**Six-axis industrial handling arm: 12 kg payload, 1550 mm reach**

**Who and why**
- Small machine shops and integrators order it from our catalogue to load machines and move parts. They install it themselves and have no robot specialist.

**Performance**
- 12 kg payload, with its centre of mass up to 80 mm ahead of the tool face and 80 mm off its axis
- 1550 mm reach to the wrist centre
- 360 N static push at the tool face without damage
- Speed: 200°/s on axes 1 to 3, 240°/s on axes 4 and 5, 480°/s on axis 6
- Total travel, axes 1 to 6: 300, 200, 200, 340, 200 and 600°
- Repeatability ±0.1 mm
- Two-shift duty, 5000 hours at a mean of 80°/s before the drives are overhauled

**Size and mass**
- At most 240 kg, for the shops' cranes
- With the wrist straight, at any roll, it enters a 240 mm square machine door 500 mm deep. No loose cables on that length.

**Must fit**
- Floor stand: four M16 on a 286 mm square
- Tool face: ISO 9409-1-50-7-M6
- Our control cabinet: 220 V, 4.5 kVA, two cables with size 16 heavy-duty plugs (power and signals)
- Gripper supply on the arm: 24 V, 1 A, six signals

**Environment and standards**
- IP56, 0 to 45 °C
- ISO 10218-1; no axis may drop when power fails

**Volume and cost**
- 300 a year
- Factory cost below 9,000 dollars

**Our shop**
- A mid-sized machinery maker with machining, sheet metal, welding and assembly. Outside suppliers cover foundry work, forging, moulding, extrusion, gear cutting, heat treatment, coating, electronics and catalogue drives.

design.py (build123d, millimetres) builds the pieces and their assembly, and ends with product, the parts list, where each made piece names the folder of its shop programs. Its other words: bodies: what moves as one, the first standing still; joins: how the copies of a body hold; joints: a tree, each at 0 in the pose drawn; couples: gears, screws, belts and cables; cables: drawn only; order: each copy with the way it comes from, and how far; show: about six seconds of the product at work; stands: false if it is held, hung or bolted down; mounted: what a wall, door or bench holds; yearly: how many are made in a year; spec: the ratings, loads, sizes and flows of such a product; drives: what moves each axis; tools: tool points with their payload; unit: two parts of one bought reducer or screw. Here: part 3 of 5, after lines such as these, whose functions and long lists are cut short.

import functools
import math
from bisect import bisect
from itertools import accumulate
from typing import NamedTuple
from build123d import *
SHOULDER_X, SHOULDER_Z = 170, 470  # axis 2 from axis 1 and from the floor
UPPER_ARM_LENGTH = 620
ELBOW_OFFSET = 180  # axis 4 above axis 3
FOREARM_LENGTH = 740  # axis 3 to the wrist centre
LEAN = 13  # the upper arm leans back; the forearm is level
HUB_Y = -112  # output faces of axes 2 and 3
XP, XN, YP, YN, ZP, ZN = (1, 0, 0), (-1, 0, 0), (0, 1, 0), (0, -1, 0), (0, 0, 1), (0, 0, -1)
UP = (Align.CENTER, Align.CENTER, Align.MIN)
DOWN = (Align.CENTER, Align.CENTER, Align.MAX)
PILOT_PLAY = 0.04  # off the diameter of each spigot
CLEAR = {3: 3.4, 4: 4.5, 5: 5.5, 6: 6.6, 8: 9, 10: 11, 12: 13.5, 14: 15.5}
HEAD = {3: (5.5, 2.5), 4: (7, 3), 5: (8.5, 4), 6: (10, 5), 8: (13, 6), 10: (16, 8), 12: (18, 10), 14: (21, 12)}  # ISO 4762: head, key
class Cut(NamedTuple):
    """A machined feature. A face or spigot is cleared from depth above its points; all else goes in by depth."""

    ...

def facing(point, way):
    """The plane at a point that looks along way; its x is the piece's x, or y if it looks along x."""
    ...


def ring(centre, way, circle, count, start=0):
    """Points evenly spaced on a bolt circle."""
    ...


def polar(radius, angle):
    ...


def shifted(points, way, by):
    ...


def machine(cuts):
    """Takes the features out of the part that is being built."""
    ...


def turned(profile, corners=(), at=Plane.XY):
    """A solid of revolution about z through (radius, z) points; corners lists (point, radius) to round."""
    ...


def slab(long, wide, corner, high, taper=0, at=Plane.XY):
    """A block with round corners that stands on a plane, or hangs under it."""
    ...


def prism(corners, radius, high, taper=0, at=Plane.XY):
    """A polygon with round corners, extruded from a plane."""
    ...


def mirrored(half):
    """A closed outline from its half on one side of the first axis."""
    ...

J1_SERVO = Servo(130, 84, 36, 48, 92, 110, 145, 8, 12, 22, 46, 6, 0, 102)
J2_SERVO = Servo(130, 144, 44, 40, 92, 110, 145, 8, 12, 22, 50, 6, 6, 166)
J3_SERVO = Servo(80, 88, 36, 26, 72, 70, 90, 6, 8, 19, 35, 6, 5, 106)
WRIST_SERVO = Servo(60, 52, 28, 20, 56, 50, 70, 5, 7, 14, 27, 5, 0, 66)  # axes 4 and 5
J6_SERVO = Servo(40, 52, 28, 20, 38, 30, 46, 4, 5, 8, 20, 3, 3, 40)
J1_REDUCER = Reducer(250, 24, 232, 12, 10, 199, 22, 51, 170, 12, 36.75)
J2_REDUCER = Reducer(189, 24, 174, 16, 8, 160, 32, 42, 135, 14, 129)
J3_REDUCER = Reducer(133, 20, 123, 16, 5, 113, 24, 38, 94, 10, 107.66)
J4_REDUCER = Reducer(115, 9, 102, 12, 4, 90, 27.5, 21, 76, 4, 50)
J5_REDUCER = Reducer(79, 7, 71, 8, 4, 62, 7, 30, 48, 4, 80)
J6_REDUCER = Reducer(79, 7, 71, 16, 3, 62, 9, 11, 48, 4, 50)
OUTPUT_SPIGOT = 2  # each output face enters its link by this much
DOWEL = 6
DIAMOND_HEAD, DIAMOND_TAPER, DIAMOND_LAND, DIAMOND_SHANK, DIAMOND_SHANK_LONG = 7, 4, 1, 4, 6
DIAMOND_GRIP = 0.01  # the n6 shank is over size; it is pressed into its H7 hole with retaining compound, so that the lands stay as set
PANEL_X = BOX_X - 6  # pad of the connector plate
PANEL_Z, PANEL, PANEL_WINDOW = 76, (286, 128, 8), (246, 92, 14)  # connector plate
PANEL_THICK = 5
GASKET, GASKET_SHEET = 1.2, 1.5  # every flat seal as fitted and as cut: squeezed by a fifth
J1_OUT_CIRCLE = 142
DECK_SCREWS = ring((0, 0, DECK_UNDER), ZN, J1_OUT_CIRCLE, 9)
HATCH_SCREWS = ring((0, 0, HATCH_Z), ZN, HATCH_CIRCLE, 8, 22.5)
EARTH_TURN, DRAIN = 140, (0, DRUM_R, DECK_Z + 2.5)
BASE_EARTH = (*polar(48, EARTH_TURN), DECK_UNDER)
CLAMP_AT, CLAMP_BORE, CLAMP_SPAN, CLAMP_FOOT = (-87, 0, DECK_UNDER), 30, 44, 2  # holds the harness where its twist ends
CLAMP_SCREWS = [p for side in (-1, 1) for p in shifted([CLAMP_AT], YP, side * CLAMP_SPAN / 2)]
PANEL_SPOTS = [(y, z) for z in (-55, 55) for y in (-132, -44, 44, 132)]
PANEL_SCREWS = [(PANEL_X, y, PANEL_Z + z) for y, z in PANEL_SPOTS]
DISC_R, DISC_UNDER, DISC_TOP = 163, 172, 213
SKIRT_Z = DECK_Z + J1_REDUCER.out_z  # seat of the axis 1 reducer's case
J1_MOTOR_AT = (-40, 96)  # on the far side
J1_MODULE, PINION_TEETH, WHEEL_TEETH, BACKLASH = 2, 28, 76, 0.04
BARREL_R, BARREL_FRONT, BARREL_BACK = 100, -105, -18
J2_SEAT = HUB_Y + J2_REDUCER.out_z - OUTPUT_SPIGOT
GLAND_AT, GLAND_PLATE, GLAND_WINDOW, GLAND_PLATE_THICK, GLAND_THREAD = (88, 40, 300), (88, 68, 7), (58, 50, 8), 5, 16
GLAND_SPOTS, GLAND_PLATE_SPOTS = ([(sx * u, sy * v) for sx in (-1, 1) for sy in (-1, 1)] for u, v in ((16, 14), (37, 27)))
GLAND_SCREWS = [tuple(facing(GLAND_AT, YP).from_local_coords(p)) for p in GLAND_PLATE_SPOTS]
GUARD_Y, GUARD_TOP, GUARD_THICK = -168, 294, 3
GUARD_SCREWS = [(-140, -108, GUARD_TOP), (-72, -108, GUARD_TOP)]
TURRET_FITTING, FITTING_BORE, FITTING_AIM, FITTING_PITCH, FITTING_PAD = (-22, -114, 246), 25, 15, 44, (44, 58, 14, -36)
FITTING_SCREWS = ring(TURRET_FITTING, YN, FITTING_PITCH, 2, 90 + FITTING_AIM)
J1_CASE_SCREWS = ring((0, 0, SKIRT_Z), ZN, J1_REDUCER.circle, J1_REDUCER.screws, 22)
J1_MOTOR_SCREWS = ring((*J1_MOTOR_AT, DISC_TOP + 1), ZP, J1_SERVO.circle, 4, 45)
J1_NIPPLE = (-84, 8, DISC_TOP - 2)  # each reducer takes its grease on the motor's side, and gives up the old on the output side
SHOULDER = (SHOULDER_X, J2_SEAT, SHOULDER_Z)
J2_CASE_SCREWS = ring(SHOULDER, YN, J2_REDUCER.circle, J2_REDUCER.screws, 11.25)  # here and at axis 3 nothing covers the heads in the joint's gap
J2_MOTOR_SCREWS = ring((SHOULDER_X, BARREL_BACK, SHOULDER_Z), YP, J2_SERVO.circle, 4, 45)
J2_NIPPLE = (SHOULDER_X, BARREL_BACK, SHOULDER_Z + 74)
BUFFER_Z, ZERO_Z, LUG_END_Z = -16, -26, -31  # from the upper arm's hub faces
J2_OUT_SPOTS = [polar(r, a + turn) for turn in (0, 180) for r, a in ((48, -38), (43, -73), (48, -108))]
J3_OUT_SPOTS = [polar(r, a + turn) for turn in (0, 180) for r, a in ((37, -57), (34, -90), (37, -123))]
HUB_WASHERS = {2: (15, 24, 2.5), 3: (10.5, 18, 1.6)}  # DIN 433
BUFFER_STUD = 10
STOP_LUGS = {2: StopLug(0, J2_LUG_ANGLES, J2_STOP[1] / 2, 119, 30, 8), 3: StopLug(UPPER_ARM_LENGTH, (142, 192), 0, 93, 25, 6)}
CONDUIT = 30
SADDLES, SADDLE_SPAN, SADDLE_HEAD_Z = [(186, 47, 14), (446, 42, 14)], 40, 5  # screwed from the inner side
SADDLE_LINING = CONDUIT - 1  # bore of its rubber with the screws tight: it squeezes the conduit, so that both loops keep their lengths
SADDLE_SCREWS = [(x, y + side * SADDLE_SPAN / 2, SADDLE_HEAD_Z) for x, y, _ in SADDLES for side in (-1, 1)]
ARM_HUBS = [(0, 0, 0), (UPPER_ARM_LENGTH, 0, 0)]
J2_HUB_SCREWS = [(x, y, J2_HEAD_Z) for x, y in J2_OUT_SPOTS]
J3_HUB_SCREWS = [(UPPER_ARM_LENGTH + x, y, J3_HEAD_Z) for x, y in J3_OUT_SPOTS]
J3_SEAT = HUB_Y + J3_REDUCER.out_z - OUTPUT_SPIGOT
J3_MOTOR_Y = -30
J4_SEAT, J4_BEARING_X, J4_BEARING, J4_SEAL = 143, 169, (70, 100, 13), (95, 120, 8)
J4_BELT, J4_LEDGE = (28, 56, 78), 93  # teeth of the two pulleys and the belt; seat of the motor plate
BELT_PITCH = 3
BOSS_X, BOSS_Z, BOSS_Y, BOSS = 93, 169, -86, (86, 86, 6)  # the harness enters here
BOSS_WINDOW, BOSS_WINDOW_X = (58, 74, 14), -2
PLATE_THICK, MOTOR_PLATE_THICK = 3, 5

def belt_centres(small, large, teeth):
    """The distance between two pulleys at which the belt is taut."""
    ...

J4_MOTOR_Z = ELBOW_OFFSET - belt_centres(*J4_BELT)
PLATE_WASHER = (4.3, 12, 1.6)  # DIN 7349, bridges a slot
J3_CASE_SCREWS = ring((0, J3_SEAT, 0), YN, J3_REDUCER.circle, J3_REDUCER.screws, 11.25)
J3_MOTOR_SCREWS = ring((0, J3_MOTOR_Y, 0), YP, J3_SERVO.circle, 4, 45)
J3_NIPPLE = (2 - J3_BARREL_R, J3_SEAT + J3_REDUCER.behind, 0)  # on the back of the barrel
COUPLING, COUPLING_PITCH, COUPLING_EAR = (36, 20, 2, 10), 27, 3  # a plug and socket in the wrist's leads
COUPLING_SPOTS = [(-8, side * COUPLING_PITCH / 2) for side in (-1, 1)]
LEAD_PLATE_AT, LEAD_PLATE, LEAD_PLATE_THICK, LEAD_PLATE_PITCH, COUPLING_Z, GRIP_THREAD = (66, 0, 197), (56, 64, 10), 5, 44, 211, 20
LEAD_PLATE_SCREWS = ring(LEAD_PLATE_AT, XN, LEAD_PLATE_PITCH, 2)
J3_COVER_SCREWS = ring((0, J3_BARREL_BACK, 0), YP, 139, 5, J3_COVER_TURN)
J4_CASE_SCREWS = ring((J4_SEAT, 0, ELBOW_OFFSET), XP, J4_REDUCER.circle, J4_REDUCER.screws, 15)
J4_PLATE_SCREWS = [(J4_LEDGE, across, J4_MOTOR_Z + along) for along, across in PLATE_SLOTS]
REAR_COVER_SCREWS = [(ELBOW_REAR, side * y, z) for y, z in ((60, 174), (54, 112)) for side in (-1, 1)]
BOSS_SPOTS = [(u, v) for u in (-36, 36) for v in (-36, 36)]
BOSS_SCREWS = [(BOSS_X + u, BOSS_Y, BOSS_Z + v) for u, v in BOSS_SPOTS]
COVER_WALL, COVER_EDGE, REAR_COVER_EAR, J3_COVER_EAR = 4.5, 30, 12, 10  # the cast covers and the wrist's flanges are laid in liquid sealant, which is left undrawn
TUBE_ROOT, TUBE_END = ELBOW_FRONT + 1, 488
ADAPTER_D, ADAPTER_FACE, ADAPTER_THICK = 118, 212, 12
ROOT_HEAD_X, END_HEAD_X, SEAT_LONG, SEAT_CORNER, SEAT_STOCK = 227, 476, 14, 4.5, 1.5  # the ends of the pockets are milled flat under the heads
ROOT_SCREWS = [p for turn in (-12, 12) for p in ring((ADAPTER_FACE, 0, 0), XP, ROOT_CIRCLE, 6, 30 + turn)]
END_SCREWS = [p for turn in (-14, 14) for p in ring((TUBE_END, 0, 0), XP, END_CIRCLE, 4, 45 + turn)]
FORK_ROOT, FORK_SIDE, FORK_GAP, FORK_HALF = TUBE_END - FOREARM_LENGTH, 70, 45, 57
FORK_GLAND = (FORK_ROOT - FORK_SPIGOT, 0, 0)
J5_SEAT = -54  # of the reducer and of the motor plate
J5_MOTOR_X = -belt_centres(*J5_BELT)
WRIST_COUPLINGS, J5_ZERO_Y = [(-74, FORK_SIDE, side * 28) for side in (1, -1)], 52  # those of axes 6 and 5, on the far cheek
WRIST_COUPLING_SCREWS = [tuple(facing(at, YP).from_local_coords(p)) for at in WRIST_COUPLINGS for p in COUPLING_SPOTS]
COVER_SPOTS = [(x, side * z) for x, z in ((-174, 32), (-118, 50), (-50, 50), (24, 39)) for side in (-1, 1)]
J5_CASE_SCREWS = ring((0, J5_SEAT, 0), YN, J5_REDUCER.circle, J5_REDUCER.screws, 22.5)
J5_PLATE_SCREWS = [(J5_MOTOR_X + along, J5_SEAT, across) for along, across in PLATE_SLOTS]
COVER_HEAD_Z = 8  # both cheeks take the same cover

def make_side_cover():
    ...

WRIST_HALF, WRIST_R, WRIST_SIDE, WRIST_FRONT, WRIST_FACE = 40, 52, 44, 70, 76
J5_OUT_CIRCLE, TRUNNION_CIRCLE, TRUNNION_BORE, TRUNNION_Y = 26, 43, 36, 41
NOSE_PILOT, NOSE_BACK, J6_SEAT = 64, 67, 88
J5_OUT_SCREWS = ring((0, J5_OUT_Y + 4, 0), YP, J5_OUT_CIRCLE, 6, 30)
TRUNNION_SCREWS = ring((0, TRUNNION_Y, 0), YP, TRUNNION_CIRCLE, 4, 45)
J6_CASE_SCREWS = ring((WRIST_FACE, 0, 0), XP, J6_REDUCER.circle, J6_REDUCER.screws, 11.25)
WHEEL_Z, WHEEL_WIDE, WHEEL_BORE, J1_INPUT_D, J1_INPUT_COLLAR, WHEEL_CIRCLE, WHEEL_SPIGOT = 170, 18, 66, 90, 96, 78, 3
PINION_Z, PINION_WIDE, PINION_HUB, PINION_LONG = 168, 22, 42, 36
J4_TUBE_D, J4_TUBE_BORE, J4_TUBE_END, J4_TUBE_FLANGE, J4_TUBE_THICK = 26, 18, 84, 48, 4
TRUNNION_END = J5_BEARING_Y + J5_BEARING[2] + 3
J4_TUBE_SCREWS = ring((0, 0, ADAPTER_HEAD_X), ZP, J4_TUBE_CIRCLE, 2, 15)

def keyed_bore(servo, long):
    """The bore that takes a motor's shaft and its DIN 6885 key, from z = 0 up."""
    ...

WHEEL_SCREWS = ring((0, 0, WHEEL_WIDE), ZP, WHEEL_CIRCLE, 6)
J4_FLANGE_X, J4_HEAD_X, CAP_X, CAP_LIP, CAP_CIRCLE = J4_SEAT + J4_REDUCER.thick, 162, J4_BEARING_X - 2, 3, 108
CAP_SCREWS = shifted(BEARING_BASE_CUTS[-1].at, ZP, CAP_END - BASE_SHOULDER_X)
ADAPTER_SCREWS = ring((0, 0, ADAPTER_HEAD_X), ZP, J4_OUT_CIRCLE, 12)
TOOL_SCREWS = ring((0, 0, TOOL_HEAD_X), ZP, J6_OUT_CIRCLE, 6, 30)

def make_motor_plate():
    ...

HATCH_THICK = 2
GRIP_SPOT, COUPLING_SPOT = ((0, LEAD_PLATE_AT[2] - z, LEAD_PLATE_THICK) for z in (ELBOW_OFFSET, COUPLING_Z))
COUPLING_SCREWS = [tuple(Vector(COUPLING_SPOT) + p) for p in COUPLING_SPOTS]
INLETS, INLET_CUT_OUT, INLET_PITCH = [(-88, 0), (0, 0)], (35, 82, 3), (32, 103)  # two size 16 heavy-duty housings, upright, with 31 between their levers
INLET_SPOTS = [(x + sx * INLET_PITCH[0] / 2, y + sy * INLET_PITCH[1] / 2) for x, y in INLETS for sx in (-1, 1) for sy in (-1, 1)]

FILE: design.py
BOARD, BOARD_AT, BOARD_PITCH, BOARD_THICK, STANDOFF = (84, 46, 3), (44, 0), (74, 36), 1.6, 10  # upright
BOARD_INLET, BOARD_OUTLET = (33, -4), (-29, 0)  # its two sockets
BOARD_SPOTS = [(sx * BOARD_PITCH[0] / 2, sy * BOARD_PITCH[1] / 2) for sx in (-1, 1) for sy in (-1, 1)]
STANDOFF_SPOTS, EARTH_AT = [(BOARD_AT[0] - y, BOARD_AT[1] + x) for x, y in BOARD_SPOTS], (-44, 0)
# The backup cells come out with a lid of their own, on a slack lead; the plate and its inlets stay where they are
LID_AT, LID, LID_WINDOW, LID_PITCH, HOLDER_PITCH = (96, 0), (60, 100, 6), (38, 82, 4), (48, 88), 68
LID_SPOTS = [(sx * LID_PITCH[0] / 2, sy * LID_PITCH[1] / 2) for sx in (-1, 1) for sy in (-1, 1)]
LID_SCREWS = [(LID_AT[0] + x, LID_AT[1] + y, 0) for x, y in LID_SPOTS]
HOLDER_SPOTS = [(0, side * HOLDER_PITCH / 2) for side in (-1, 1)]
LID_CUTS = [Cut("standoff holes", "ream", ZP, [(*p, PLATE_THICK) for p in HOLDER_SPOTS], 4.2, PLATE_THICK)]
PANEL_CUTS = [
    Cut("inlet threads", "tap", ZP, [(*p, PANEL_THICK) for p in INLET_SPOTS], 4, PANEL_THICK + 2),
    Cut("lid threads", "tap", ZP, shifted(LID_SCREWS, ZP, PANEL_THICK), 4, PANEL_THICK + 2),
    Cut("earth thread", "tap", ZP, [(*EARTH_AT, PANEL_THICK)], 6, PANEL_THICK + 2),
    Cut("standoff holes", "ream", ZP, [(*p, PANEL_THICK) for p in STANDOFF_SPOTS], 4.2, PANEL_THICK),
]


def make_connector_plate():
    with BuildPart() as plate:
        with BuildSketch():
            RectangleRounded(*PANEL)
            with Locations(*INLETS):
                RectangleRounded(*INLET_CUT_OUT, mode=Mode.SUBTRACT)
            with Locations(LID_AT):
                RectangleRounded(*LID_WINDOW, mode=Mode.SUBTRACT)
            with Locations(*PANEL_SPOTS):
                Circle(CLEAR[5] / 2, mode=Mode.SUBTRACT)
        extrude(amount=PANEL_THICK)
        machine(PANEL_CUTS)
    return plate.part


def make_connector_gasket():
    with BuildPart() as gasket:
        with BuildSketch():
            RectangleRounded(*PANEL)
            RectangleRounded(*PANEL_WINDOW, mode=Mode.SUBTRACT)
            with Locations(*PANEL_SPOTS):
                Circle(CLEAR[5] / 2, mode=Mode.SUBTRACT)
        extrude(amount=GASKET_SHEET)
    return gasket.part


def make_battery_lid():
    with BuildPart() as lid:
        with BuildSketch():
            RectangleRounded(*LID)
            with Locations(*LID_SPOTS):
                Circle(CLEAR[4] / 2, mode=Mode.SUBTRACT)
        extrude(amount=PLATE_THICK)
        machine(LID_CUTS)
    return lid.part


def make_lid_gasket():
    with BuildPart() as gasket:
        with BuildSketch():
            RectangleRounded(*LID)
            RectangleRounded(*LID_WINDOW, mode=Mode.SUBTRACT)
            with Locations(*LID_SPOTS):
                Circle(CLEAR[4] / 2, mode=Mode.SUBTRACT)
        extrude(amount=GASKET_SHEET)
    return gasket.part


def make_battery_board():
    with BuildPart() as board:
        with BuildSketch():
            RectangleRounded(*BOARD)
            with Locations(*BOARD_SPOTS):
                Circle(1.6, mode=Mode.SUBTRACT)
        extrude(amount=BOARD_THICK)
    return board.part


USER_SOCKET_AT, USER_SOCKET_PITCH, USER_SOCKET_HOLE = (-2, 20), 27, 29.4  # MIL-DTL-5015, shell 18
ELBOW_FITTING_AT, FITTING_THREAD = (4, -17), 25  # M25 x 1.5
USER_SOCKET_SPOTS = [(USER_SOCKET_AT[0] + sx * USER_SOCKET_PITCH / 2, USER_SOCKET_AT[1] + sy * USER_SOCKET_PITCH / 2) for sx in (-1, 1) for sy in (-1, 1)]
HARNESS_PLATE_CUTS = [Cut("socket threads", "tap", ZP, [(*p, PLATE_THICK) for p in USER_SOCKET_SPOTS], 3, PLATE_THICK + 2)]


def make_harness_plate():
    with BuildPart() as plate:
        with BuildSketch():
            RectangleRounded(*BOSS)
            with Locations(*BOSS_SPOTS):
                Circle(CLEAR[4] / 2, mode=Mode.SUBTRACT)
            with Locations(USER_SOCKET_AT):
                Circle(USER_SOCKET_HOLE / 2, mode=Mode.SUBTRACT)
            with Locations(ELBOW_FITTING_AT):
                Circle(FITTING_THREAD / 2 + 0.2, mode=Mode.SUBTRACT)
        extrude(amount=PLATE_THICK)
        machine(HARNESS_PLATE_CUTS)
    return plate.part


def make_harness_gasket():
    with BuildPart() as gasket:
        with BuildSketch():
            RectangleRounded(*BOSS)
            with Locations((BOSS_WINDOW_X, 0)):
                RectangleRounded(*BOSS_WINDOW, mode=Mode.SUBTRACT)
            with Locations(*BOSS_SPOTS):
                Circle(CLEAR[4] / 2, mode=Mode.SUBTRACT)
        extrude(amount=GASKET_SHEET)
    return gasket.part


GUARD_BEND_R, GUARD_BENDS, GUARD_SLOPE, GUARD_FLANGE = 3, (58, 32), 34, 38
GUARD_SIDE = [(16, 0), (-148, 0), (-150, -2), (-188, -2), (-163, -76), (33, -78), (30, -38)]  # below the first bend
GUARD_EDGE_X, GUARD_TOP_X, GUARD_TAPER, GUARD_CORNER = (-148, 16), (-148, -24), 34, 5
GUARD_SLIT, GUARD_SLIT_AT = (42, 5), (-58, 15)  # in the slope; it keeps four thicknesses from the bends


def guard_planes():
    """The outer faces of the guard's side, slope and top: x is the turret's x, y runs up the sheet, z looks out."""
    outer = GUARD_BEND_R + GUARD_THICK
    rise = outer + GUARD_SLOPE * math.cos(math.radians(GUARD_BENDS[0]))
    planes = [Plane(origin=(0, GUARD_Y, GUARD_TOP + GUARD_THICK - rise), x_dir=XP, z_dir=YN).location]
    for angle, run in zip(GUARD_BENDS, (0, GUARD_SLOPE)):
        planes.append(planes[-1] * Pos(0, run, -outer) * Rot(-angle, 0, 0) * Pos(0, 0, outer))
    return [Plane(p) for p in planes]


def make_cable_guard():
    side, slope, top = guard_planes()
    (rear, front), outer = GUARD_EDGE_X, GUARD_BEND_R + GUARD_THICK
    with BuildPart() as guard:
        with BuildSketch(side) as panel:
            Polygon(*GUARD_SIDE, align=None)
            fillet([v for v in panel.vertices() if v.Y < -30], GUARD_CORNER)
        extrude(amount=-GUARD_THICK)
        with BuildSketch(slope):
            Polygon((rear, 0), (front, 0), (GUARD_TOP_X[1], GUARD_SLOPE), (rear, GUARD_SLOPE), align=None)
            with Locations(GUARD_SLIT_AT):
                SlotOverall(*GUARD_SLIT, mode=Mode.SUBTRACT)
        extrude(amount=-GUARD_THICK)
        add(prism([(rear, 0), (GUARD_TOP_X[1], 0), (GUARD_TOP_X[1] - GUARD_TAPER, GUARD_FLANGE), (rear, GUARD_FLANGE)], 0, -GUARD_THICK, at=top))
        for plane, (x0, x1), angle in zip((slope, top), (GUARD_EDGE_X, GUARD_TOP_X), GUARD_BENDS):
            edge = Face(Wire.make_polygon([plane.from_local_coords(p) for p in ((x0, 0, 0), (x1, 0, 0), (x1, 0, -GUARD_THICK), (x0, 0, -GUARD_THICK))]))
            revolve(edge, Axis(plane.from_local_coords((0, 0, -outer)), XP), angle)
        machine([Cut("screw holes", "drill", ZP, shifted(GUARD_SCREWS, ZP, GUARD_THICK), CLEAR[5], GUARD_THICK)])
    return guard.part


# ---------------------------------------------------------------- bought parts
RUNNING = 0.05  # play round the turning parts of a bought unit
RACE = 3
SOCKET_THREADS = (28, 18)  # of the large motors' power and encoder sockets
FLAT_PLUG = (14, 16, 2, 8)  # of the small motors
SHAFT_SHOULDER, SHAFT_SHOULDER_Z = 17, 5  # of the two motors that drive belts


def groove(radius, z, cord):
    """The corners of an O-ring's groove in a pilot, rising in z."""
    return [(radius, z - 0.7 * cord), (radius - 0.8 * cord, z - 0.7 * cord), (radius - 0.8 * cord, z + 0.7 * cord), (radius, z + 0.7 * cord)]


def servo_section(servo):
    notch = servo.circle / 2 / math.sqrt(2) - HEAD[servo.screw][0] / 2 - 0.6
    with BuildSketch(mode=Mode.PRIVATE) as face:
        Rectangle(servo.frame, 2 * notch)
        Rectangle(2 * notch, servo.frame)
        fillet(face.vertices(), servo.frame / 45)
    return face.sketch


def servo_sockets(servo):
    """Where the power socket and the encoder socket stand on the motor."""
    return (servo.frame / 2, 0, -servo.socket), (servo.cap / 2, 0, -servo.stator - servo.brake - servo.encoder / 2)

def servo_socket(servo, k):
    """A threaded socket on a large motor; a small one has a flat plug that is screwed to it."""
    at = facing(servo_sockets(servo)[k], XP)
    if servo.frame > 100:
        return turned([(0, -4), (SOCKET_THREADS[k] / 2 + 3, -4), (SOCKET_THREADS[k] / 2 + 3, 4), (SOCKET_THREADS[k] / 2, 4), (SOCKET_THREADS[k] / 2, 16), (0, 16)], at=at)
    return slab(*FLAT_PLUG[:3], 3 + FLAT_PLUG[3], at=at.offset(-3))


def make_servo_stator(servo):
    lip, big = (5.5, True) if servo.frame > 60 else (2.5, False)
    with BuildPart() as stator:
        add(slab(servo.frame, servo.frame, servo.frame / 12, -servo.ear))
        extrude(servo_section(servo), -servo.stator)
        if servo.socket < servo.stator:
            add(servo_socket(servo, 0))
        add(turned([(0, 0), (servo.pilot / 2 - PILOT_PLAY / 2, 0), *(groove(servo.pilot / 2 - PILOT_PLAY / 2, 2.6, 1.5) if big else []), (servo.pilot / 2 - PILOT_PLAY / 2, lip), (0, lip)]))
        with PolarLocations(servo.circle / 2, 4, 45):
            Cylinder(CLEAR[servo.screw] / 2, servo.ear, align=DOWN, mode=Mode.SUBTRACT)
        add(turned([(0, lip), (servo.shaft / 2 + RUNNING, lip), (servo.shaft / 2 + RUNNING, -servo.ear - 2), (0.26 * servo.frame + 0.5, -servo.ear - 2), (0.26 * servo.frame + 0.5, -servo.stator), (0, -servo.stator)]), mode=Mode.SUBTRACT)
    return stator.part


def make_servo_brake(servo):
    with BuildPart() as brake:
        extrude(Plane.XY.offset(-servo.stator) * servo_section(servo), -servo.brake)
        if servo.socket > servo.stator:
            add(servo_socket(servo, 0))
        Hole(servo.shaft / 2 + RUNNING, servo.stator + servo.brake)
    return brake.part


def make_servo_encoder(servo):
    top, r = -servo.stator - servo.brake, servo.cap / 2
    with BuildPart() as encoder:
        add(turned([(0, top - servo.encoder), (r, top - servo.encoder), (r, top), (servo.shaft / 2 + 1, top), (servo.shaft / 2 + 1, top - 10), (0, top - 10)], [((r, top - servo.encoder), 2)]))
        add(servo_socket(servo, 1))
    return encoder.part


def make_servo_rotor(servo):
    r, drum, tail = servo.shaft / 2, 0.26 * servo.frame, -servo.stator - servo.brake - 9
    with BuildPart() as rotor:
        add(turned([(0, tail), (r, tail), (r, 0.3 - servo.stator), (drum, 0.3 - servo.stator), (drum, -servo.ear - 2.3), (r, -servo.ear - 2.3), (r, servo.shaft_long - 0.5), (r - 0.5, servo.shaft_long), (0, servo.shaft_long)]))
        with Locations((0, 0, servo.shaft_long - 1)):
            Box(r + 0.42 * servo.key, servo.key, 0.72 * servo.shaft_long, align=(Align.MIN, Align.CENTER, Align.MAX))
        if servo is WRIST_SERVO:
            with Locations((0, 0, SHAFT_SHOULDER_Z)):
                Cylinder(SHAFT_SHOULDER / 2, 2, align=DOWN)
        if servo.draw:
            with Locations((0, 0, servo.shaft_long)):
                Hole(servo.draw / 2, 3 * servo.draw)
    return rotor.part


def make_plug(thread):
    """A keyed round plug with its coupling nut; it screws on along -z."""
    r = thread / 2
    return turned([(0, 10), (r, 10), (r, 0), (r + 3, 0), (r + 3, 16), (r - 1, 18), (r - 1, 28), (r - 4, 34), (0, 34)])


def make_reducer_case(unit, start, way_in):
    r, bore = (unit.body - PILOT_PLAY) / 2, unit.out_d / 2 + RUNNING
    with BuildPart() as case:
        add(turned([(way_in / 2, -unit.behind), (r - 0.8, -unit.behind), (r, 0.8 - unit.behind), *(groove(r, -8, 2) if unit.body > 100 else []), (r, 0), (unit.flange / 2, 0), (unit.flange / 2, unit.thick), (r, unit.thick),
                    (r, unit.out_z - 3.8), (r - 0.8, unit.out_z - 3), (bore, unit.out_z - 3), (bore, unit.thick - 1), (bore + RACE, unit.thick - 1), (bore + RACE, 1), (bore, 1), (bore, 4 - unit.behind), (way_in / 2, 4 - unit.behind)]))
        with PolarLocations(unit.circle / 2, unit.screws, start):
            Cylinder(CLEAR[unit.screw] / 2, unit.thick, align=UP, mode=Mode.SUBTRACT)
    return case.part


def output_depth(unit):
    return 1.75 * unit.out_screw


def make_reducer_output(unit, spots, bore, dowel=None, step=None, seals=(), ways=0):
    """The carrier with its threads; step is (diameter, z) of a wider bore at the input end, seals the bores of O-rings in its face."""
    r, low = (unit.out_d - PILOT_PLAY) / 2, 4.3 - unit.behind
    race = [(r, 1 + RUNNING), (r + RACE, 1 + RUNNING), (r + RACE, unit.thick - 1 - RUNNING), (r, unit.thick - 1 - RUNNING)]
    inside = [(bore / 2, step[1]), (step[0] / 2, step[1]), (step[0] / 2, low)] if step else [(bore / 2, low)]
    with BuildPart() as output:
        add(turned([(r, low), *race, (r, unit.out_z - 0.4), (r - 0.4, unit.out_z), (bore / 2, unit.out_z), *inside]))
        machine([Cut("threads", "drill", ZP, [(*p[:2], unit.out_z) for p in spots], unit.out_screw, output_depth(unit))])
        if ways:
            machine([Cut("grease ways", "drill", ZP, ring((0, 0, unit.out_z), ZP, bore, 3, 90), ways, unit.out_z - low)])
        for seal in seals:
            add(Pos(0, 0, unit.out_z - 1.6) * make_tube(seal - 0.8, seal + 4.8, 1.6), mode=Mode.SUBTRACT)
        if dowel:
            machine([Cut("dowel hole", "drill", ZP, [(*dowel, unit.out_z)], DOWEL + 0.02, 9)])
    return output.part


def make_input_gear(servo, d, low, shaft_end, head):
    """The keyed input of a coaxial reducer; a screw draws it onto the end of the motor's shaft."""
    with BuildPart() as gear:
        add(turned([(0, low), (d / 2, low), (d / 2, head), (CLEAR[servo.draw] / 2, head), (CLEAR[servo.draw] / 2, shaft_end), (0, shaft_end)]))
        add(Pos(0, 0, low) * keyed_bore(servo, shaft_end - low), mode=Mode.SUBTRACT)
    return gear.part


def make_hollow_input(bore, d, end_d, low, high, neck, spots, screw):
    with BuildPart() as shaft:
        add(turned([(bore / 2, low), (end_d / 2 - PILOT_PLAY / 2, low), (end_d / 2 - PILOT_PLAY / 2, neck), (d / 2, neck - 0.1), (d / 2, high), (bore / 2, high)]))
        machine([Cut("threads", "drill", ZN, [(*p[:2], low) for p in spots], screw, 2.4 * screw)])
    return shaft.part


J5_INPUT = WRIST_SERVO._replace(shaft=10, key=3)
J4_INPUT_END, J4_INPUT_D, J4_INPUT_CIRCLE = -35.5, 42, 35.5
PULLEY_WIDE, PULLEY_FLANGE, PULLEY_HUB, BELT_WIDE = 12, 1, 24, 9
J5_INPUT_END, J5_INPUT_SHOULDER = -20, 13


def make_j5_input():
    r, seat = J5_INPUT.shaft / 2, J5_INPUT_END + PULLEY_WIDE
    with BuildPart() as shaft:
        add(turned([(0, J5_INPUT_END), (r, J5_INPUT_END), (r, seat), (J5_INPUT_SHOULDER / 2, seat), (J5_INPUT_SHOULDER / 2, -2.6), (14, -2.6), (14, 14), (0, 14)]))
        with Locations((0, 0, J5_INPUT_END + 1)):
            Box(r + 0.42 * J5_INPUT.key, J5_INPUT.key, PULLEY_WIDE - 2, align=(Align.MIN, Align.CENTER, Align.MIN))
    return shaft.part


def make_pulley(teeth, servo=None, hub=0):
    """An HTD 3M pulley: keyed, with a set screw under the belt, or to bolt on a hollow shaft. That of a motor stands with its hub on the shaft's shoulder; it has a flange on that side, and the belt slides on from the other."""
    tip, flanges = teeth * BELT_PITCH / math.tau - 0.4, [0] if hub else [0, PULLEY_WIDE - PULLEY_FLANGE]
    with BuildPart() as pulley:
        with BuildSketch(Plane.XY.offset(PULLEY_FLANGE)):
            Circle(tip)
            with PolarLocations(tip - 0.25, teeth, 180 / teeth):
                Circle(1.03, mode=Mode.SUBTRACT)
        extrude(amount=PULLEY_WIDE - len(flanges) * PULLEY_FLANGE)
        with Locations(*[(0, 0, z) for z in flanges]):
            Cylinder(tip + 2.2, PULLEY_FLANGE, align=UP)
        if hub:
            Cylinder(PULLEY_HUB / 2, hub, align=DOWN)
        if servo:
            add(Pos(0, 0, -hub) * keyed_bore(servo, hub + PULLEY_WIDE), mode=Mode.SUBTRACT)
            machine([Cut("set screw", "drill", YP, [(0, tip + 0.1, PULLEY_WIDE / 2)], 4, tip)])
        else:
            Hole(14.5)
            machine([Cut("pilot", "pocket", ZP, [(0, 0, PULLEY_WIDE)], J4_INPUT_D, 2), Cut("screw holes", "drill", ZP, ring((0, 0, PULLEY_WIDE), ZP, J4_INPUT_CIRCLE, 6), CLEAR[3], PULLEY_WIDE)])
    return pulley.part


def make_belt(small, large, teeth):
    """An HTD 3M belt round a small pulley at the origin and a large one on +x; its teeth are left off."""
    c, radii = belt_centres(small, large, teeth), [n * BELT_PITCH / math.tau for n in (small, large)]
    a = math.degrees(math.acos((radii[0] - radii[1]) / c))
    with BuildPart() as belt:
        with BuildSketch():
            for out, mode in ((0.8, Mode.ADD), (-0.38, Mode.SUBTRACT)):
                r1, r2 = (r + out for r in radii)
                (x1, y1), (x2, y2) = polar(r1, a), polar(r2, a)
                with BuildLine():
                    Line((x1, y1), (c + x2, y2))
                    ThreePointArc((c + x2, y2), (c + r2, 0), (c + x2, -y2))
                    Line((c + x2, -y2), (x1, -y1))
                    ThreePointArc((x1, -y1), (-r1, 0), (x1, y1))
                make_face(mode=mode)
        extrude(amount=BELT_WIDE / 2, both=True)
    return belt.part


@functools.cache
def make_screw(m, long):
    head, key = HEAD[m]
    with BuildPart() as screw:
        add(turned([(0, -long), (0.39 * m, -long), (m / 2, 0.11 * m - long), (m / 2, 0), (head / 2, 0), (head / 2, 0.9 * m), (head / 2 - 0.1 * m, m), (0, m)]))
        with BuildSketch(Plane.XY.offset(m)):
            RegularPolygon(key / 2, 6, major_radius=False)
        extrude(amount=-0.55 * m, mode=Mode.SUBTRACT)
    return screw.part


def make_button_screw(m, long):
    with BuildPart() as screw:
        add(turned([(0, -long), (0.39 * m, -long), (m / 2, 0.11 * m - long), (m / 2, 0), (0.95 * m, 0), (0.95 * m, 0.08 * m), (0.86 * m, 0.22 * m), (0.38 * m, 0.55 * m), (0, 0.55 * m)]))
        with BuildSketch(Plane.XY.offset(0.55 * m)):
            RegularPolygon(0.3 * m, 6, major_radius=False)
        extrude(amount=-0.3 * m, mode=Mode.SUBTRACT)
    return screw.part


def make_nut(m, across, high):
    with BuildPart() as nut:
        with BuildSketch():
            RegularPolygon(across / 2, 6, major_radius=False)
            Circle(m / 2, mode=Mode.SUBTRACT)
        extrude(amount=high)
    return nut.part


RING_TERMINAL_BARE_HOLE = 6.4  # hole in the palm
RING_TERMINAL_BARE_B = 10  # palm width
RING_TERMINAL_BARE_T = 1.7  # palm thickness
RING_TERMINAL_BARE_L = 23  # length overall
RING_TERMINAL_BARE_TUBE = 5.5  # tube diameter
RING_TERMINAL_BARE_INNER = 3.8  # tube bore
RING_TERMINAL_BARE_BARREL = 8  # tube length for the crimp


def make_ring_terminal_bare_lug():
    end = RING_TERMINAL_BARE_L - RING_TERMINAL_BARE_B / 2
    with BuildPart() as lug:
        with BuildSketch():
            Circle(RING_TERMINAL_BARE_B / 2)
            with Locations((RING_TERMINAL_BARE_B / 4, 0)):
                Rectangle(RING_TERMINAL_BARE_B / 2 + 0.2, RING_TERMINAL_BARE_B)
            Circle(RING_TERMINAL_BARE_HOLE / 2, mode=Mode.SUBTRACT)
        extrude(amount=RING_TERMINAL_BARE_T)
        with BuildSketch(Plane.YZ.offset(RING_TERMINAL_BARE_B / 2)):  # the flat palm opens into the tube
            with Locations((0, RING_TERMINAL_BARE_T / 2)):
                RectangleRounded(RING_TERMINAL_BARE_B, RING_TERMINAL_BARE_T, 0.2 * RING_TERMINAL_BARE_T)
        with BuildSketch(Plane.YZ.offset(end - RING_TERMINAL_BARE_BARREL)):
            with Locations((0, RING_TERMINAL_BARE_TUBE / 2)):
                RectangleRounded(RING_TERMINAL_BARE_TUBE, RING_TERMINAL_BARE_TUBE, RING_TERMINAL_BARE_TUBE / 2 - 0.02)  # as good as round
        loft()
        with BuildSketch(Plane.YZ.offset(end - RING_TERMINAL_BARE_BARREL)):
            with Locations((0, RING_TERMINAL_BARE_TUBE / 2)):
                Circle(RING_TERMINAL_BARE_TUBE / 2)
        extrude(amount=RING_TERMINAL_BARE_BARREL)
        with BuildSketch(Plane.YZ.offset(end)):
            with Locations((0, RING_TERMINAL_BARE_TUBE / 2)):
                Circle(RING_TERMINAL_BARE_INNER / 2)
        extrude(amount=-RING_TERMINAL_BARE_BARREL, mode=Mode.SUBTRACT)
        with Locations((end - RING_TERMINAL_BARE_BARREL + 1.3, 0, RING_TERMINAL_BARE_TUBE)):
            Cylinder(0.8, RING_TERMINAL_BARE_TUBE, mode=Mode.SUBTRACT)  # to see that the wire is home
    return lug.part


LUG_THICK, LUG_END = RING_TERMINAL_BARE_T, (RING_TERMINAL_BARE_L - RING_TERMINAL_BARE_B / 2, 0, RING_TERMINAL_BARE_TUBE / 2)


def make_end_cap(d, high):
    """A rubber-clad cap for a bore, open toward z = 0."""
    return turned([(d / 2 - 2, 0), (d / 2, 0), (d / 2, high), (0, high), (0, high - 2), (d / 2 - 2, high - 2)])


def make_set_screw(m, long):
    with BuildPart() as screw:
        add(turned([(0, -long), (0.3 * m, -long), (m / 2, 0.2 * m - long), (m / 2, 0), (0, 0)]))
        with BuildSketch():
            RegularPolygon(m / 4, 6, major_radius=False)
        extrude(amount=-m / 2, mode=Mode.SUBTRACT)
    return screw.part


def make_tube(bore, d, high):
    return turned([(bore / 2, 0), (d / 2, 0), (d / 2, high), (bore / 2, high)])


def make_dowel():
    return turned([(0, 0), (DOWEL / 2 - 0.3, 0), (DOWEL / 2, 1), (DOWEL / 2, 15), (DOWEL / 2 - 0.3, 16), (0, 16)])


def make_diamond_pin():
    """DIN 6321 C. Its shoulder is on z = 0 and its shank points to -z; four flats leave the head two lands, which look along y."""
    r, shank, slope = DOWEL / 2, (DIAMOND_SHANK + DIAMOND_GRIP) / 2, math.tan(math.radians(30))
    narrow = DIAMOND_LAND / 2 + slope * math.sqrt(r**2 - (DIAMOND_LAND / 2) ** 2)
    with BuildPart() as pin:
        add(turned([(0, 0), (r, 0), (r, DIAMOND_HEAD - DIAMOND_TAPER), (r - DIAMOND_TAPER * math.tan(math.radians(15)), DIAMOND_HEAD), (0, DIAMOND_HEAD)]))
        add(prism(mirrored([(narrow, 0), (0, narrow / slope), (-narrow, 0)]), 0, DIAMOND_HEAD), mode=Mode.INTERSECT)
        add(turned([(0, -DIAMOND_SHANK_LONG), (shank - 0.3, -DIAMOND_SHANK_LONG), (shank, 1 - DIAMOND_SHANK_LONG), (shank, 0), (0, 0)]))
    return pin.part


def make_o_ring(groove_floor, cord):
    with BuildPart() as seal:
        Torus((groove_floor + cord) / 2, cord / 2)
    return seal.part


def make_lip_seal(shaft, d, wide):
    """DIN 3760, open toward z = 0."""
    r = shaft / 2
    return turned([(d / 2 - 2, 0), (d / 2, 0), (d / 2, wide), (r + 1.5, wide), (r + 1, 0.55 * wide), (r, 0.3 * wide), (r, 0.2 * wide), (r + 2.6, 0.1 * wide), (r + 3, wide - 2), (d / 2 - 2, wide - 2)])


def make_grease_nipple():
    with BuildPart() as nipple:
        add(turned([(0, -5.5), (3, -5.5), (3, 3), (2, 4), (2, 6), (3.2, 7.5), (3.2, 9), (2, 10.5), (0, 10.5)]))
        with BuildSketch():
            RegularPolygon(3.5, 6, major_radius=False)
        extrude(amount=3)
    return nipple.part


def make_buffer(lug):
    r, stud = lug.buffer / 2, lug.stud / 2
    return turned([(0, -BUFFER_STUD), (stud, -BUFFER_STUD), (stud, 0), (r, 0), (r, lug.buffer), (0, lug.buffer)], [((r, lug.buffer), 2)])


def make_gland():
    with BuildPart() as gland:
        add(turned([(5, -8), (GLAND_THREAD / 2, -8), (GLAND_THREAD / 2, 0), (7.6, 0), (7.6, 5.5), (10.6, 5.5), (10.6, 25), (5, 25)], [((10.6, 25), 4)]))
        add(make_nut(10, 19, 3.5))
    return gland.part


WRIST_CABLES, GRIP_CIRCLE = {"J5 power": (5, 135), "J5 encoder": (4, 45), "J6 power": (4.5, 315), "J6 encoder": (4, 225)}, 8  # diameter, and angle in the glands
GRIP_STUB, GRIP_HIGH, GRIP_ACROSS = 8, 27, 25


def make_lead_gland():
    """Its insert closes on each of the wrist's four leads. Body, insert and dome nut are drawn as one"""
    r, bore = GRIP_ACROSS / 2, 14
    with BuildPart() as gland:
        add(turned([(bore / 2, -GRIP_STUB), (GRIP_THREAD / 2, -GRIP_STUB), (GRIP_THREAD / 2, 9), (r, 9), (r, GRIP_HIGH), (0, GRIP_HIGH), (0, 15), (bore / 2, 15)], [((r, GRIP_HIGH), 4)]))
        add(make_nut(bore, GRIP_ACROSS, 6.5))
        for d, angle in WRIST_CABLES.values():
            with Locations((*polar(GRIP_CIRCLE / 2, angle), GRIP_HIGH)):
                Hole(d / 2, GRIP_HIGH)
    return gland.part


def make_coupling():
    """A plug and its socket are drawn as one, mated"""
    with BuildPart() as coupling:
        add(slab(*COUPLING))
        add(slab(9, COUPLING_PITCH + 8, 3, COUPLING_EAR, at=facing((COUPLING_SPOTS[0][0], 0, 0), ZP)))
        with Locations(*COUPLING_SPOTS):
            Hole(CLEAR[3] / 2)
    return coupling.part


SADDLE_THICK, SADDLE_FOOT = 1.5, 7
FITTING_BEND, FITTING_HIGH, FITTING_LONG, FITTING_STRAIGHT, FITTING_WAY, FITTING_STUB, FITTING_SOCKET = 30, 32, 44, 22, 20, 12, 10
FITTING_FLANGE, FITTING_FLANGE_THICK = (36, 56, 14), 4


def make_saddle(bore, span, foot, hole, lining=0):
    """A strap with two feet. A slit rubber lining of that bore is drawn as one with it"""
    r, t = bore / 2 + 0.2, SADDLE_THICK
    with BuildPart() as saddle:
        with BuildSketch(Plane.YZ):
            for grow, mode in ((t, Mode.ADD), (0, Mode.SUBTRACT)):
                Rectangle(2 * (r + grow), r + t, align=(Align.CENTER, Align.MIN), mode=mode)
                if grow:
                    Rectangle(span + 9, foot, align=(Align.CENTER, Align.MIN))
                with Locations((0, r + t)):
                    Circle(r + grow, mode=mode)
            if lining:
                Rectangle(2 * r, r + t, align=(Align.CENTER, Align.MIN))
                with Locations((0, r + t)):
                    Circle(r)
                    Circle(lining / 2, mode=Mode.SUBTRACT)
        extrude(amount=6, both=True)
        with GridLocations(0, span, 1, 2):
            Cylinder(hole / 2, foot, align=UP, mode=Mode.SUBTRACT)
    return saddle.part


def conduit_socket(start, end):
    """The sleeve of a fitting along z, which takes the conduit's end."""
    r, way = CONDUIT / 2, FITTING_WAY / 2
    return [(way, start), (r + 1.5, start), (r + 1.5, end), (r, end), (r, end - FITTING_SOCKET), (way, end - FITTING_SOCKET)]


def fitting_flange(bore):
    with BuildSketch(mode=Mode.PRIVATE) as face:
        RectangleRounded(*FITTING_FLANGE)
        Circle(bore / 2, mode=Mode.SUBTRACT)
        with GridLocations(0, FITTING_PITCH, 1, 2):
            Circle(CLEAR[5] / 2, mode=Mode.SUBTRACT)
    return face.sketch


def make_conduit_elbow():
    """A swept elbow on a flange: its spigot points to -z and the conduit leaves along +x."""
    start = FITTING_HIGH - FITTING_BEND
    with BuildPart() as fitting:
        with BuildSketch(Plane.XY.offset(start)):
            Circle(CONDUIT / 2)
            Circle(FITTING_WAY / 2, mode=Mode.SUBTRACT)
        revolve(axis=Axis((FITTING_BEND, 0, start), YP), revolution_arc=90)
        extrude(fitting_flange(FITTING_WAY), start)
        extrude(fitting_flange(CONDUIT - 4), FITTING_FLANGE_THICK)
        add(Pos(0, 0, -FITTING_STUB) * make_tube(FITTING_WAY, FITTING_BORE - 0.4, FITTING_STUB))
        add(turned(conduit_socket(FITTING_BEND, FITTING_LONG), at=facing((0, 0, FITTING_HIGH), XP)))
    return fitting.part


def make_fitting_gasket():
    with BuildPart() as gasket:
        extrude(fitting_flange(FITTING_BORE), GASKET_SHEET)
    return gasket.part


def make_conduit_fitting():
    """A straight fitting: its thread points to -z and the conduit leaves along +z."""
    with BuildPart() as fitting:
        add(Pos(0, 0, -FITTING_STUB) * make_tube(FITTING_WAY, FITTING_THREAD, FITTING_STUB))
        add(make_nut(FITTING_WAY, 34, 5))
        add(turned(conduit_socket(5, FITTING_STRAIGHT)))
    return fitting.part


USER_SOCKET_FLANGE, USER_SOCKET_SHELL = (35, 35, 3), 28.6


def make_socket_gasket():
    with BuildPart() as gasket:
        with BuildSketch():
            RectangleRounded(*USER_SOCKET_FLANGE)
            Circle(USER_SOCKET_HOLE / 2, mode=Mode.SUBTRACT)
            with GridLocations(USER_SOCKET_PITCH, USER_SOCKET_PITCH, 2, 2):
                Circle(CLEAR[3] / 2, mode=Mode.SUBTRACT)
        extrude(amount=GASKET_SHEET)
    return gasket.part


def make_user_socket():
    with BuildPart() as socket:
        add(slab(*USER_SOCKET_FLANGE, 2.5))
        add(turned([(0, -14), (USER_SOCKET_SHELL / 2, -14), (USER_SOCKET_SHELL / 2, 13), (12.5, 13), (12.5, 8), (0, 8)]))
        with GridLocations(USER_SOCKET_PITCH, USER_SOCKET_PITCH, 2, 2):
            Cylinder(CLEAR[3] / 2, 2.5, align=UP, mode=Mode.SUBTRACT)
    return socket.part


def make_socket_insert():
    with BuildPart() as insert:
        Cylinder(12.5, 5.5, align=UP)
        with Locations((0, 0, 5.5)):
            with PolarLocations(8, 10):
                Hole(0.6, 4)
    return insert.part


INLET_FLANGE, LEVER_WIDE = (43, 113, 4), 57


def make_inlet_gasket():
    with BuildPart() as gasket:
        with BuildSketch():
            RectangleRounded(*INLET_FLANGE)
            RectangleRounded(*INLET_CUT_OUT, mode=Mode.SUBTRACT)
            with GridLocations(*INLET_PITCH, 2, 2):
                Circle(CLEAR[4] / 2, mode=Mode.SUBTRACT)
        extrude(amount=GASKET_SHEET)
    return gasket.part


def make_inlet():
    """Its two locking levers are drawn open, and in one with it"""
    with BuildPart() as inlet:
        add(slab(*INLET_FLANGE, 4))
        add(slab(43, 93, 5, 28))
        for side in (-1, 1):
            add(slab(LEVER_WIDE, 50, 3, 8, at=facing((0, 40 * side, 11), ZP)) - slab(45, 60, 1, 8, at=facing((0, 29 * side, 11), ZP)))
            with Locations(facing((0, 22 * side, 15), XP).location):
                Cylinder(3, LEVER_WIDE - 2)
        add(slab(33, 80, 3, -20 - GASKET))
        add(slab(35, 85, 3, -18, at=Plane.XY.offset(28)), mode=Mode.SUBTRACT)
        with Locations((0, 0, 10)):
            with GridLocations(9, 6.5, 2, 12):
                Cylinder(1.25, 14, align=UP)
        with GridLocations(*INLET_PITCH, 2, 2):
            Cylinder(CLEAR[4] / 2, 4, align=UP, mode=Mode.SUBTRACT)
    return inlet.part


CELL_D, CELL_LONG, CELL_SPOTS = 14.5, 50.5, (-8, 8)


def make_battery_holder():
    with BuildPart() as holder:
        add(slab(HOLDER_PITCH + 9, 12, 3, 2))
        add(slab(58, 34, 2, 12))
        for y in CELL_SPOTS:
            add(turned([(0, 0), (CELL_D / 2, 0), (CELL_D / 2, CELL_LONG), (0, CELL_LONG)], at=facing((-CELL_LONG / 2, y, 9.3), XP)), mode=Mode.SUBTRACT)
        with GridLocations(HOLDER_PITCH, 0, 2, 1):
            Cylinder(CLEAR[3] / 2, 2, align=UP, mode=Mode.SUBTRACT)
    return holder.part


def make_cell():
    return turned([(0, 0), (CELL_D / 2, 0), (CELL_D / 2, CELL_LONG - 1.2), (2.5, CELL_LONG - 1.2), (2.5, CELL_LONG), (0, CELL_LONG)])


# ---------------------------------------------------------------- where things stand
def frame(origin, way, x_dir=None):
    return (Plane(origin=origin, x_dir=x_dir, z_dir=way) if x_dir else facing(origin, way)).location


def world(place, point):
    return list((place * Pos(*point)).position)


def aim(place, way):
    return list((place * Pos(*way)).position - place.position)


FLOOR = Location()
ARM = frame((SHOULDER_X, HUB_Y, SHOULDER_Z), YN, (-math.sin(math.radians(LEAN)), 0, math.cos(math.radians(LEAN))))
ELBOW = Pos(*world(ARM, (UPPER_ARM_LENGTH, 0, HUB_Y)))
FOREARM = ELBOW * Pos(0, 0, ELBOW_OFFSET)
WRIST = FOREARM * Pos(FOREARM_LENGTH, 0, 0)
ALONG_4, ALONG_6 = FOREARM * frame((0, 0, 0), XP), WRIST * frame((0, 0, 0), XP)  # for turned pieces
ALONG_5 = WRIST * frame((0, 0, 0), YP)
PANEL_FRAME = frame((PANEL_X - GASKET - PANEL_THICK, 0, PANEL_Z), XP)
BOSS_FRAME = ELBOW * frame((BOSS_X, BOSS_Y - GASKET, BOSS_Z), YN)
LID_FRAME = PANEL_FRAME * Pos(*LID_AT, -GASKET - PLATE_THICK)
BOARD_FRAME, HOLDER_FRAME = (place * Pos(0, 0, STANDOFF) * Rot(0, 0, 90) for place in (PANEL_FRAME * Pos(*BOARD_AT), LID_FRAME))
SOCKET_FRAME = BOSS_FRAME * Pos(*USER_SOCKET_AT, PLATE_THICK + GASKET)
EARTH_STUD = PANEL_FRAME * Pos(*EARTH_AT, PANEL_THICK)
EARTH_LUGS = [EARTH_STUD * Rot(0, 0, -90), EARTH_STUD * Pos(0, 0, LUG_THICK) * Rot(0, 0, 90), frame(BASE_EARTH, ZN, polar(1, EARTH_TURN))]  # from the inlet; to the base; on the base
COVER_FRAMES = [WRIST * frame((0, way[1] * FORK_SIDE, 0), way) for way in (YN, YP)]
GLAND_FRAME = frame(GLAND_AT, YP) * Pos(0, 0, GASKET)
GLANDS = [GLAND_FRAME * Pos(*p, GLAND_PLATE_THICK) for p in GLAND_SPOTS]
LEAD_FRAME = ELBOW * frame(LEAD_PLATE_AT, XN)
COUPLINGS = [LEAD_FRAME * Pos(*COUPLING_SPOT), *[WRIST * frame(p, YP) for p in WRIST_COUPLINGS]]  # to change the belt of axis 4; to draw the motors of axes 6 and 5
GRIPS = [LEAD_FRAME * Pos(*GRIP_SPOT), WRIST * frame(FORK_GLAND, XN)]  # the glands on each side of axis 4
BUFFERS = {k: [ARM * frame((*lug.flank(side), BUFFER_Z), lug.way(side), ZP) for side in (0, 1)] for k, lug in STOP_LUGS.items()}
MOTOR = {
    1: frame((*J1_MOTOR_AT, DISC_TOP + 1), ZN, YP),
    2: frame((SHOULDER_X, BARREL_BACK, SHOULDER_Z), YN, XN),
    3: ELBOW * frame((0, J3_MOTOR_Y, 0), YN, ZP),
    4: ELBOW * frame((J4_LEDGE - MOTOR_PLATE_THICK, 0, J4_MOTOR_Z), XP, ZP),
    5: WRIST * frame((J5_MOTOR_X, J5_SEAT, 0), YN, XN),
    6: WRIST * frame((NOSE_BACK, 0, 0), XP, YP),
}
SERVO = {1: J1_SERVO, 2: J2_SERVO, 3: J3_SERVO, 4: WRIST_SERVO, 5: WRIST_SERVO, 6: J6_SERVO}
REDUCER = {1: J1_REDUCER, 2: J2_REDUCER, 3: J3_REDUCER, 4: J4_REDUCER, 5: J5_REDUCER, 6: J6_REDUCER}
CASE = {
    1: frame((0, 0, SKIRT_Z), ZN),
    2: frame(SHOULDER, YN),
    3: ELBOW * frame((0, J3_SEAT, 0), YN),
    4: ALONG_4 * Pos(0, 0, J4_SEAT),
    5: ALONG_5 * Pos(0, 0, J5_SEAT - J5_REDUCER.thick),
    6: ALONG_6 * Pos(0, 0, J6_SEAT),
}
OUTPUT_SPOTS = {1: ring((0, 0, 0), ZP, J1_OUT_CIRCLE, 9), 2: J2_OUT_SPOTS, 3: J3_OUT_SPOTS, 4: ADAPTER_SCREWS, 5: ring((0, 0, 0), ZP, J5_OUT_CIRCLE, 6, 30), 6: TOOL_SCREWS}
MOTOR_GAP = {2: BARREL_BACK - J2_SEAT, 3: J3_MOTOR_Y - J3_SEAT, 6: J6_SEAT - NOSE_BACK}  # from the motor's flange to the reducer's seat
INPUT_GEAR = {2: (38, 10, 12), 3: (32, 7, 4), 6: (18, 4, 4)}  # diameter, start above the motor's flange, seat of the draw screw
END_CAP = (8, 3.5)  # closes the output's bore of axis 6 over the draw screw
OUTPUT_BORES = {2: (40, 8, 52), 3: (35, 6, 44)}  # bore, grease ways, and the O-ring that seals them against the upper arm
J1_FACE_RINGS = {"J1 inner O-ring": 98, "J1 outer O-ring": 158}  # bores; on the deck they shut grease and water off from the screw holes
MESH = math.degrees(math.atan2(J1_MOTOR_AT[1], J1_MOTOR_AT[0]))  # a tooth of the centre gear points at a gap of the pinion
WHEEL = Pos(0, 0, WHEEL_Z) * Rot(0, 0, MESH)
PINION_TURN = Rot(0, 0, MESH + 180 / PINION_TEETH)
PINION = Pos(*J1_MOTOR_AT, PINION_Z) * PINION_TURN
J4_PULLEY_X = J4_SEAT + J4_INPUT_END + 2 - PULLEY_WIDE
PULLEY_HUBS = {4: J4_PULLEY_X - J4_LEDGE + MOTOR_PLATE_THICK - SHAFT_SHOULDER_Z, 5: WRIST_SERVO.shaft_long - PULLEY_WIDE - SHAFT_SHOULDER_Z}  # lengths that put each belt in line
PULLEYS = {
    **{f"J{k} motor pulley": MOTOR[k] * Pos(0, 0, SHAFT_SHOULDER_Z + hub) for k, hub in PULLEY_HUBS.items()},
    "J4 reducer pulley": ALONG_4 * Pos(0, 0, J4_PULLEY_X),
    "J5 reducer pulley": CASE[5] * Pos(0, 0, J5_INPUT_END),
}
FITTINGS = [frame(TURRET_FITTING, YN) * Pos(0, 0, GASKET) * Rot(0, 0, FITTING_AIM), BOSS_FRAME * Pos(*ELBOW_FITTING_AT, PLATE_THICK)]
NIPPLES = [frame(J1_NIPPLE, ZP), frame(J2_NIPPLE, YP), ELBOW * frame(J3_NIPPLE, XN)]

# Screws are of class 10.9 and are set with medium threadlocker, which also seals the threads that run through.
SCREWS = {  # size, length, frame, points of the face that takes them, way out, what lies under the head
    "Deck screw": (12, 40, FLOOR, DECK_SCREWS, ZN, 0),
    "Hatch screw": (5, 10, FLOOR, HATCH_SCREWS, ZN, GASKET + HATCH_THICK),
    "Panel screw": (5, 12, FLOOR, PANEL_SCREWS, XN, GASKET + PANEL_THICK),
    "Inlet screw": (4, 10, PANEL_FRAME, [(*p, 0) for p in INLET_SPOTS], ZN, GASKET + 4),
    "Earth screw": (6, 16, PANEL_FRAME, [(*EARTH_AT, 0)], ZN, GASKET),
    "Base earth screw": (6, 12, FLOOR, [BASE_EARTH], ZN, LUG_THICK),
    "Clamp screw": (5, 10, FLOOR, CLAMP_SCREWS, ZN, CLAMP_FOOT),
    "Board screw": (3, 6, BOARD_FRAME, [(*p, 0) for p in BOARD_SPOTS], ZP, BOARD_THICK),
    "Lid screw": (4, 8, PANEL_FRAME, LID_SCREWS, ZN, GASKET + PLATE_THICK),
    "Holder screw": (3, 6, LID_FRAME, [(*p, STANDOFF) for p in HOLDER_SPOTS], ZP, 2),
    "J1 case screw": (10, 40, FLOOR, J1_CASE_SCREWS, ZN, J1_REDUCER.thick),

    "Centre gear screw": (5, 25, WHEEL, WHEEL_SCREWS, ZP, 0),
    "J1 motor screw": (8, 20, FLOOR, J1_MOTOR_SCREWS, ZP, J1_SERVO.ear),
    "Gland plate screw": (5, 14, FLOOR, GLAND_SCREWS, YP, GASKET + GLAND_PLATE_THICK),
    "Conduit elbow screw": (5, 14, FLOOR, FITTING_SCREWS, YN, GASKET + FITTING_FLANGE_THICK),
    "Guard screw": (5, 10, FLOOR, GUARD_SCREWS, ZP, GUARD_THICK),
    "J2 case screw": (8, 40, FLOOR, J2_CASE_SCREWS, YN, J2_REDUCER.thick),
    "J2 motor screw": (8, 20, FLOOR, J2_MOTOR_SCREWS, YP, J2_SERVO.ear),
    "J2 draw screw": (6, 30, CASE[2], [(0, 0, 0)], ZP, INPUT_GEAR[2][2]),
    "J2 hub screw": (14, 50, ARM, J2_HUB_SCREWS, ZP, HUB_WASHERS[2][2]),
    "Saddle screw": (4, 16, ARM, SADDLE_SCREWS, ZN, 0),
    "J3 hub screw": (10, 60, ARM, J3_HUB_SCREWS, ZP, HUB_WASHERS[3][2]),
    "J3 case screw": (5, 35, ELBOW, J3_CASE_SCREWS, YN, J3_REDUCER.thick),
    "J3 motor screw": (6, 20, ELBOW, J3_MOTOR_SCREWS, YP, J3_SERVO.ear),
    "J3 draw screw": (5, 25, CASE[3], [(0, 0, 0)], ZP, INPUT_GEAR[3][2]),
    "Motor cover screw": (5, 20, ELBOW, J3_COVER_SCREWS, YP, J3_COVER_EAR),
    "Rear cover screw": (4, 20, ELBOW, REAR_COVER_SCREWS, XN, REAR_COVER_EAR),
    "Harness plate screw": (4, 12, ELBOW, BOSS_SCREWS, YN, GASKET + PLATE_THICK),
    "Socket screw": (3, 8, BOSS_FRAME, [(*p, PLATE_THICK) for p in USER_SOCKET_SPOTS], ZP, GASKET + 2.5),
    "J4 case screw": (4, 30, ELBOW, J4_CASE_SCREWS, XP, J4_HEAD_X - J4_SEAT),
    "Bearing cap screw": (3, 25, ALONG_4, CAP_SCREWS, ZP, 0),
    "J4 pulley screw": (3, 16, PULLEYS["J4 reducer pulley"], ring((0, 0, 0), ZP, J4_INPUT_CIRCLE, 6), ZN, 0),
    "J4 motor screw": (5, 12, MOTOR[4], ring((0, 0, 0), ZP, WRIST_SERVO.circle, 4, 45), ZN, WRIST_SERVO.ear),
    "J4 plate screw": (4, 14, ELBOW, J4_PLATE_SCREWS, XN, MOTOR_PLATE_THICK + PLATE_WASHER[2]),
    "Lead plate screw": (4, 12, ELBOW, LEAD_PLATE_SCREWS, XN, LEAD_PLATE_THICK),
    "Elbow coupling screw": (3, 6, LEAD_FRAME, COUPLING_SCREWS, ZP, COUPLING_EAR),
    "Adapter screw": (4, 30, ALONG_4, ADAPTER_SCREWS, ZP, 0),
    "Cable tube screw": (3, 10, ALONG_4, J4_TUBE_SCREWS, ZP, J4_TUBE_THICK),
    "Forearm screw": (5, 25, FOREARM, ROOT_SCREWS, XP, ROOT_HEAD_X - ADAPTER_FACE),
    "Fork screw": (5, 25, FOREARM, END_SCREWS, XN, TUBE_END - END_HEAD_X),
    "J5 case screw": (4, 16, WRIST, J5_CASE_SCREWS, YN, J5_REDUCER.thick),
    "J5 motor screw": (5, 12, MOTOR[5], ring((0, 0, 0), ZP, WRIST_SERVO.circle, 4, 45), ZN, WRIST_SERVO.ear),
    "J5 plate screw": (4, 14, WRIST, J5_PLATE_SCREWS, YN, MOTOR_PLATE_THICK + PLATE_WASHER[2]),
    "Wrist coupling screw": (3, 10, WRIST, WRIST_COUPLING_SCREWS, YP, COUPLING_EAR),
    "Near cover screw": (4, 16, COVER_FRAMES[0], [(*p, 0) for p in COVER_SPOTS], ZP, COVER_HEAD_Z),
    "Far cover screw": (4, 16, COVER_FRAMES[1], [(*p, 0) for p in COVER_SPOTS], ZP, COVER_HEAD_Z),
    "J5 output screw": (4, 10, WRIST, J5_OUT_SCREWS, YP, 0),
    "Trunnion screw": (3, 35, WRIST, TRUNNION_SCREWS, YP, TRUNNION_END - TRUNNION_Y),
    "J6 motor screw": (4, 12, MOTOR[6], ring((0, 0, 0), ZP, J6_SERVO.circle, 4, 45), ZN, J6_SERVO.ear),
    "J6 case screw": (3, 30, WRIST, J6_CASE_SCREWS, XP, J6_SEAT - WRIST_FACE + J6_REDUCER.thick),
    "J6 draw screw": (3, 12, CASE[6], [(0, 0, 0)], ZP, INPUT_GEAR[6][2]),
    "Flange screw": (4, 10, ALONG_6, TOOL_SCREWS, ZP, 0),
}
BUTTON_SCREWS = ["Guard screw"]
PAINTED_SCREWS = ["J2 case screw", "J3 case screw", "J2 hub screw", "J3 hub screw", "Near cover screw", "Far cover screw", "Forearm screw", "Fork screw", "Rear cover screw", "Motor cover screw", "J6 case screw"]


def screws(name):
    m, long, place, points, way, grip = SCREWS[name]
    screw = (make_button_screw if name in BUTTON_SCREWS else make_screw)(m, long)
    return [place * frame(p, way) * screw for p in shifted(points, way, grip)]


def input_gear(k):
    d, start, head = INPUT_GEAR[k]
    return MOTOR[k] * Pos(0, 0, MOTOR_GAP[k]) * make_input_gear(SERVO[k], d, start - MOTOR_GAP[k], SERVO[k].shaft_long - MOTOR_GAP[k], head)


def arm_output(k, dowel):
    """The output of axis 2 or 3 on its hub of the upper arm."""
    unit, (bore, ways, seal) = REDUCER[k], OUTPUT_BORES[k]
    return ARM * Pos(*ARM_HUBS[k - 2][:2], OUTPUT_SPIGOT - unit.out_z) * make_reducer_output(unit, OUTPUT_SPOTS[k], bore, dowel, seals=[seal], ways=ways)


def plug_frame(k, socket):
    return MOTOR[k] * frame(servo_sockets(SERVO[k])[socket], XP) * Pos(0, 0, 6)


if __name__ == "__main__":
    side_cover, motor_plate, dowel, saddle, inlet, cell = make_side_cover(), make_motor_plate(), make_dowel(), make_saddle(CONDUIT, SADDLE_SPAN, SADDLE_FOOT, 4, SADDLE_LINING), make_inlet(), make_cell()
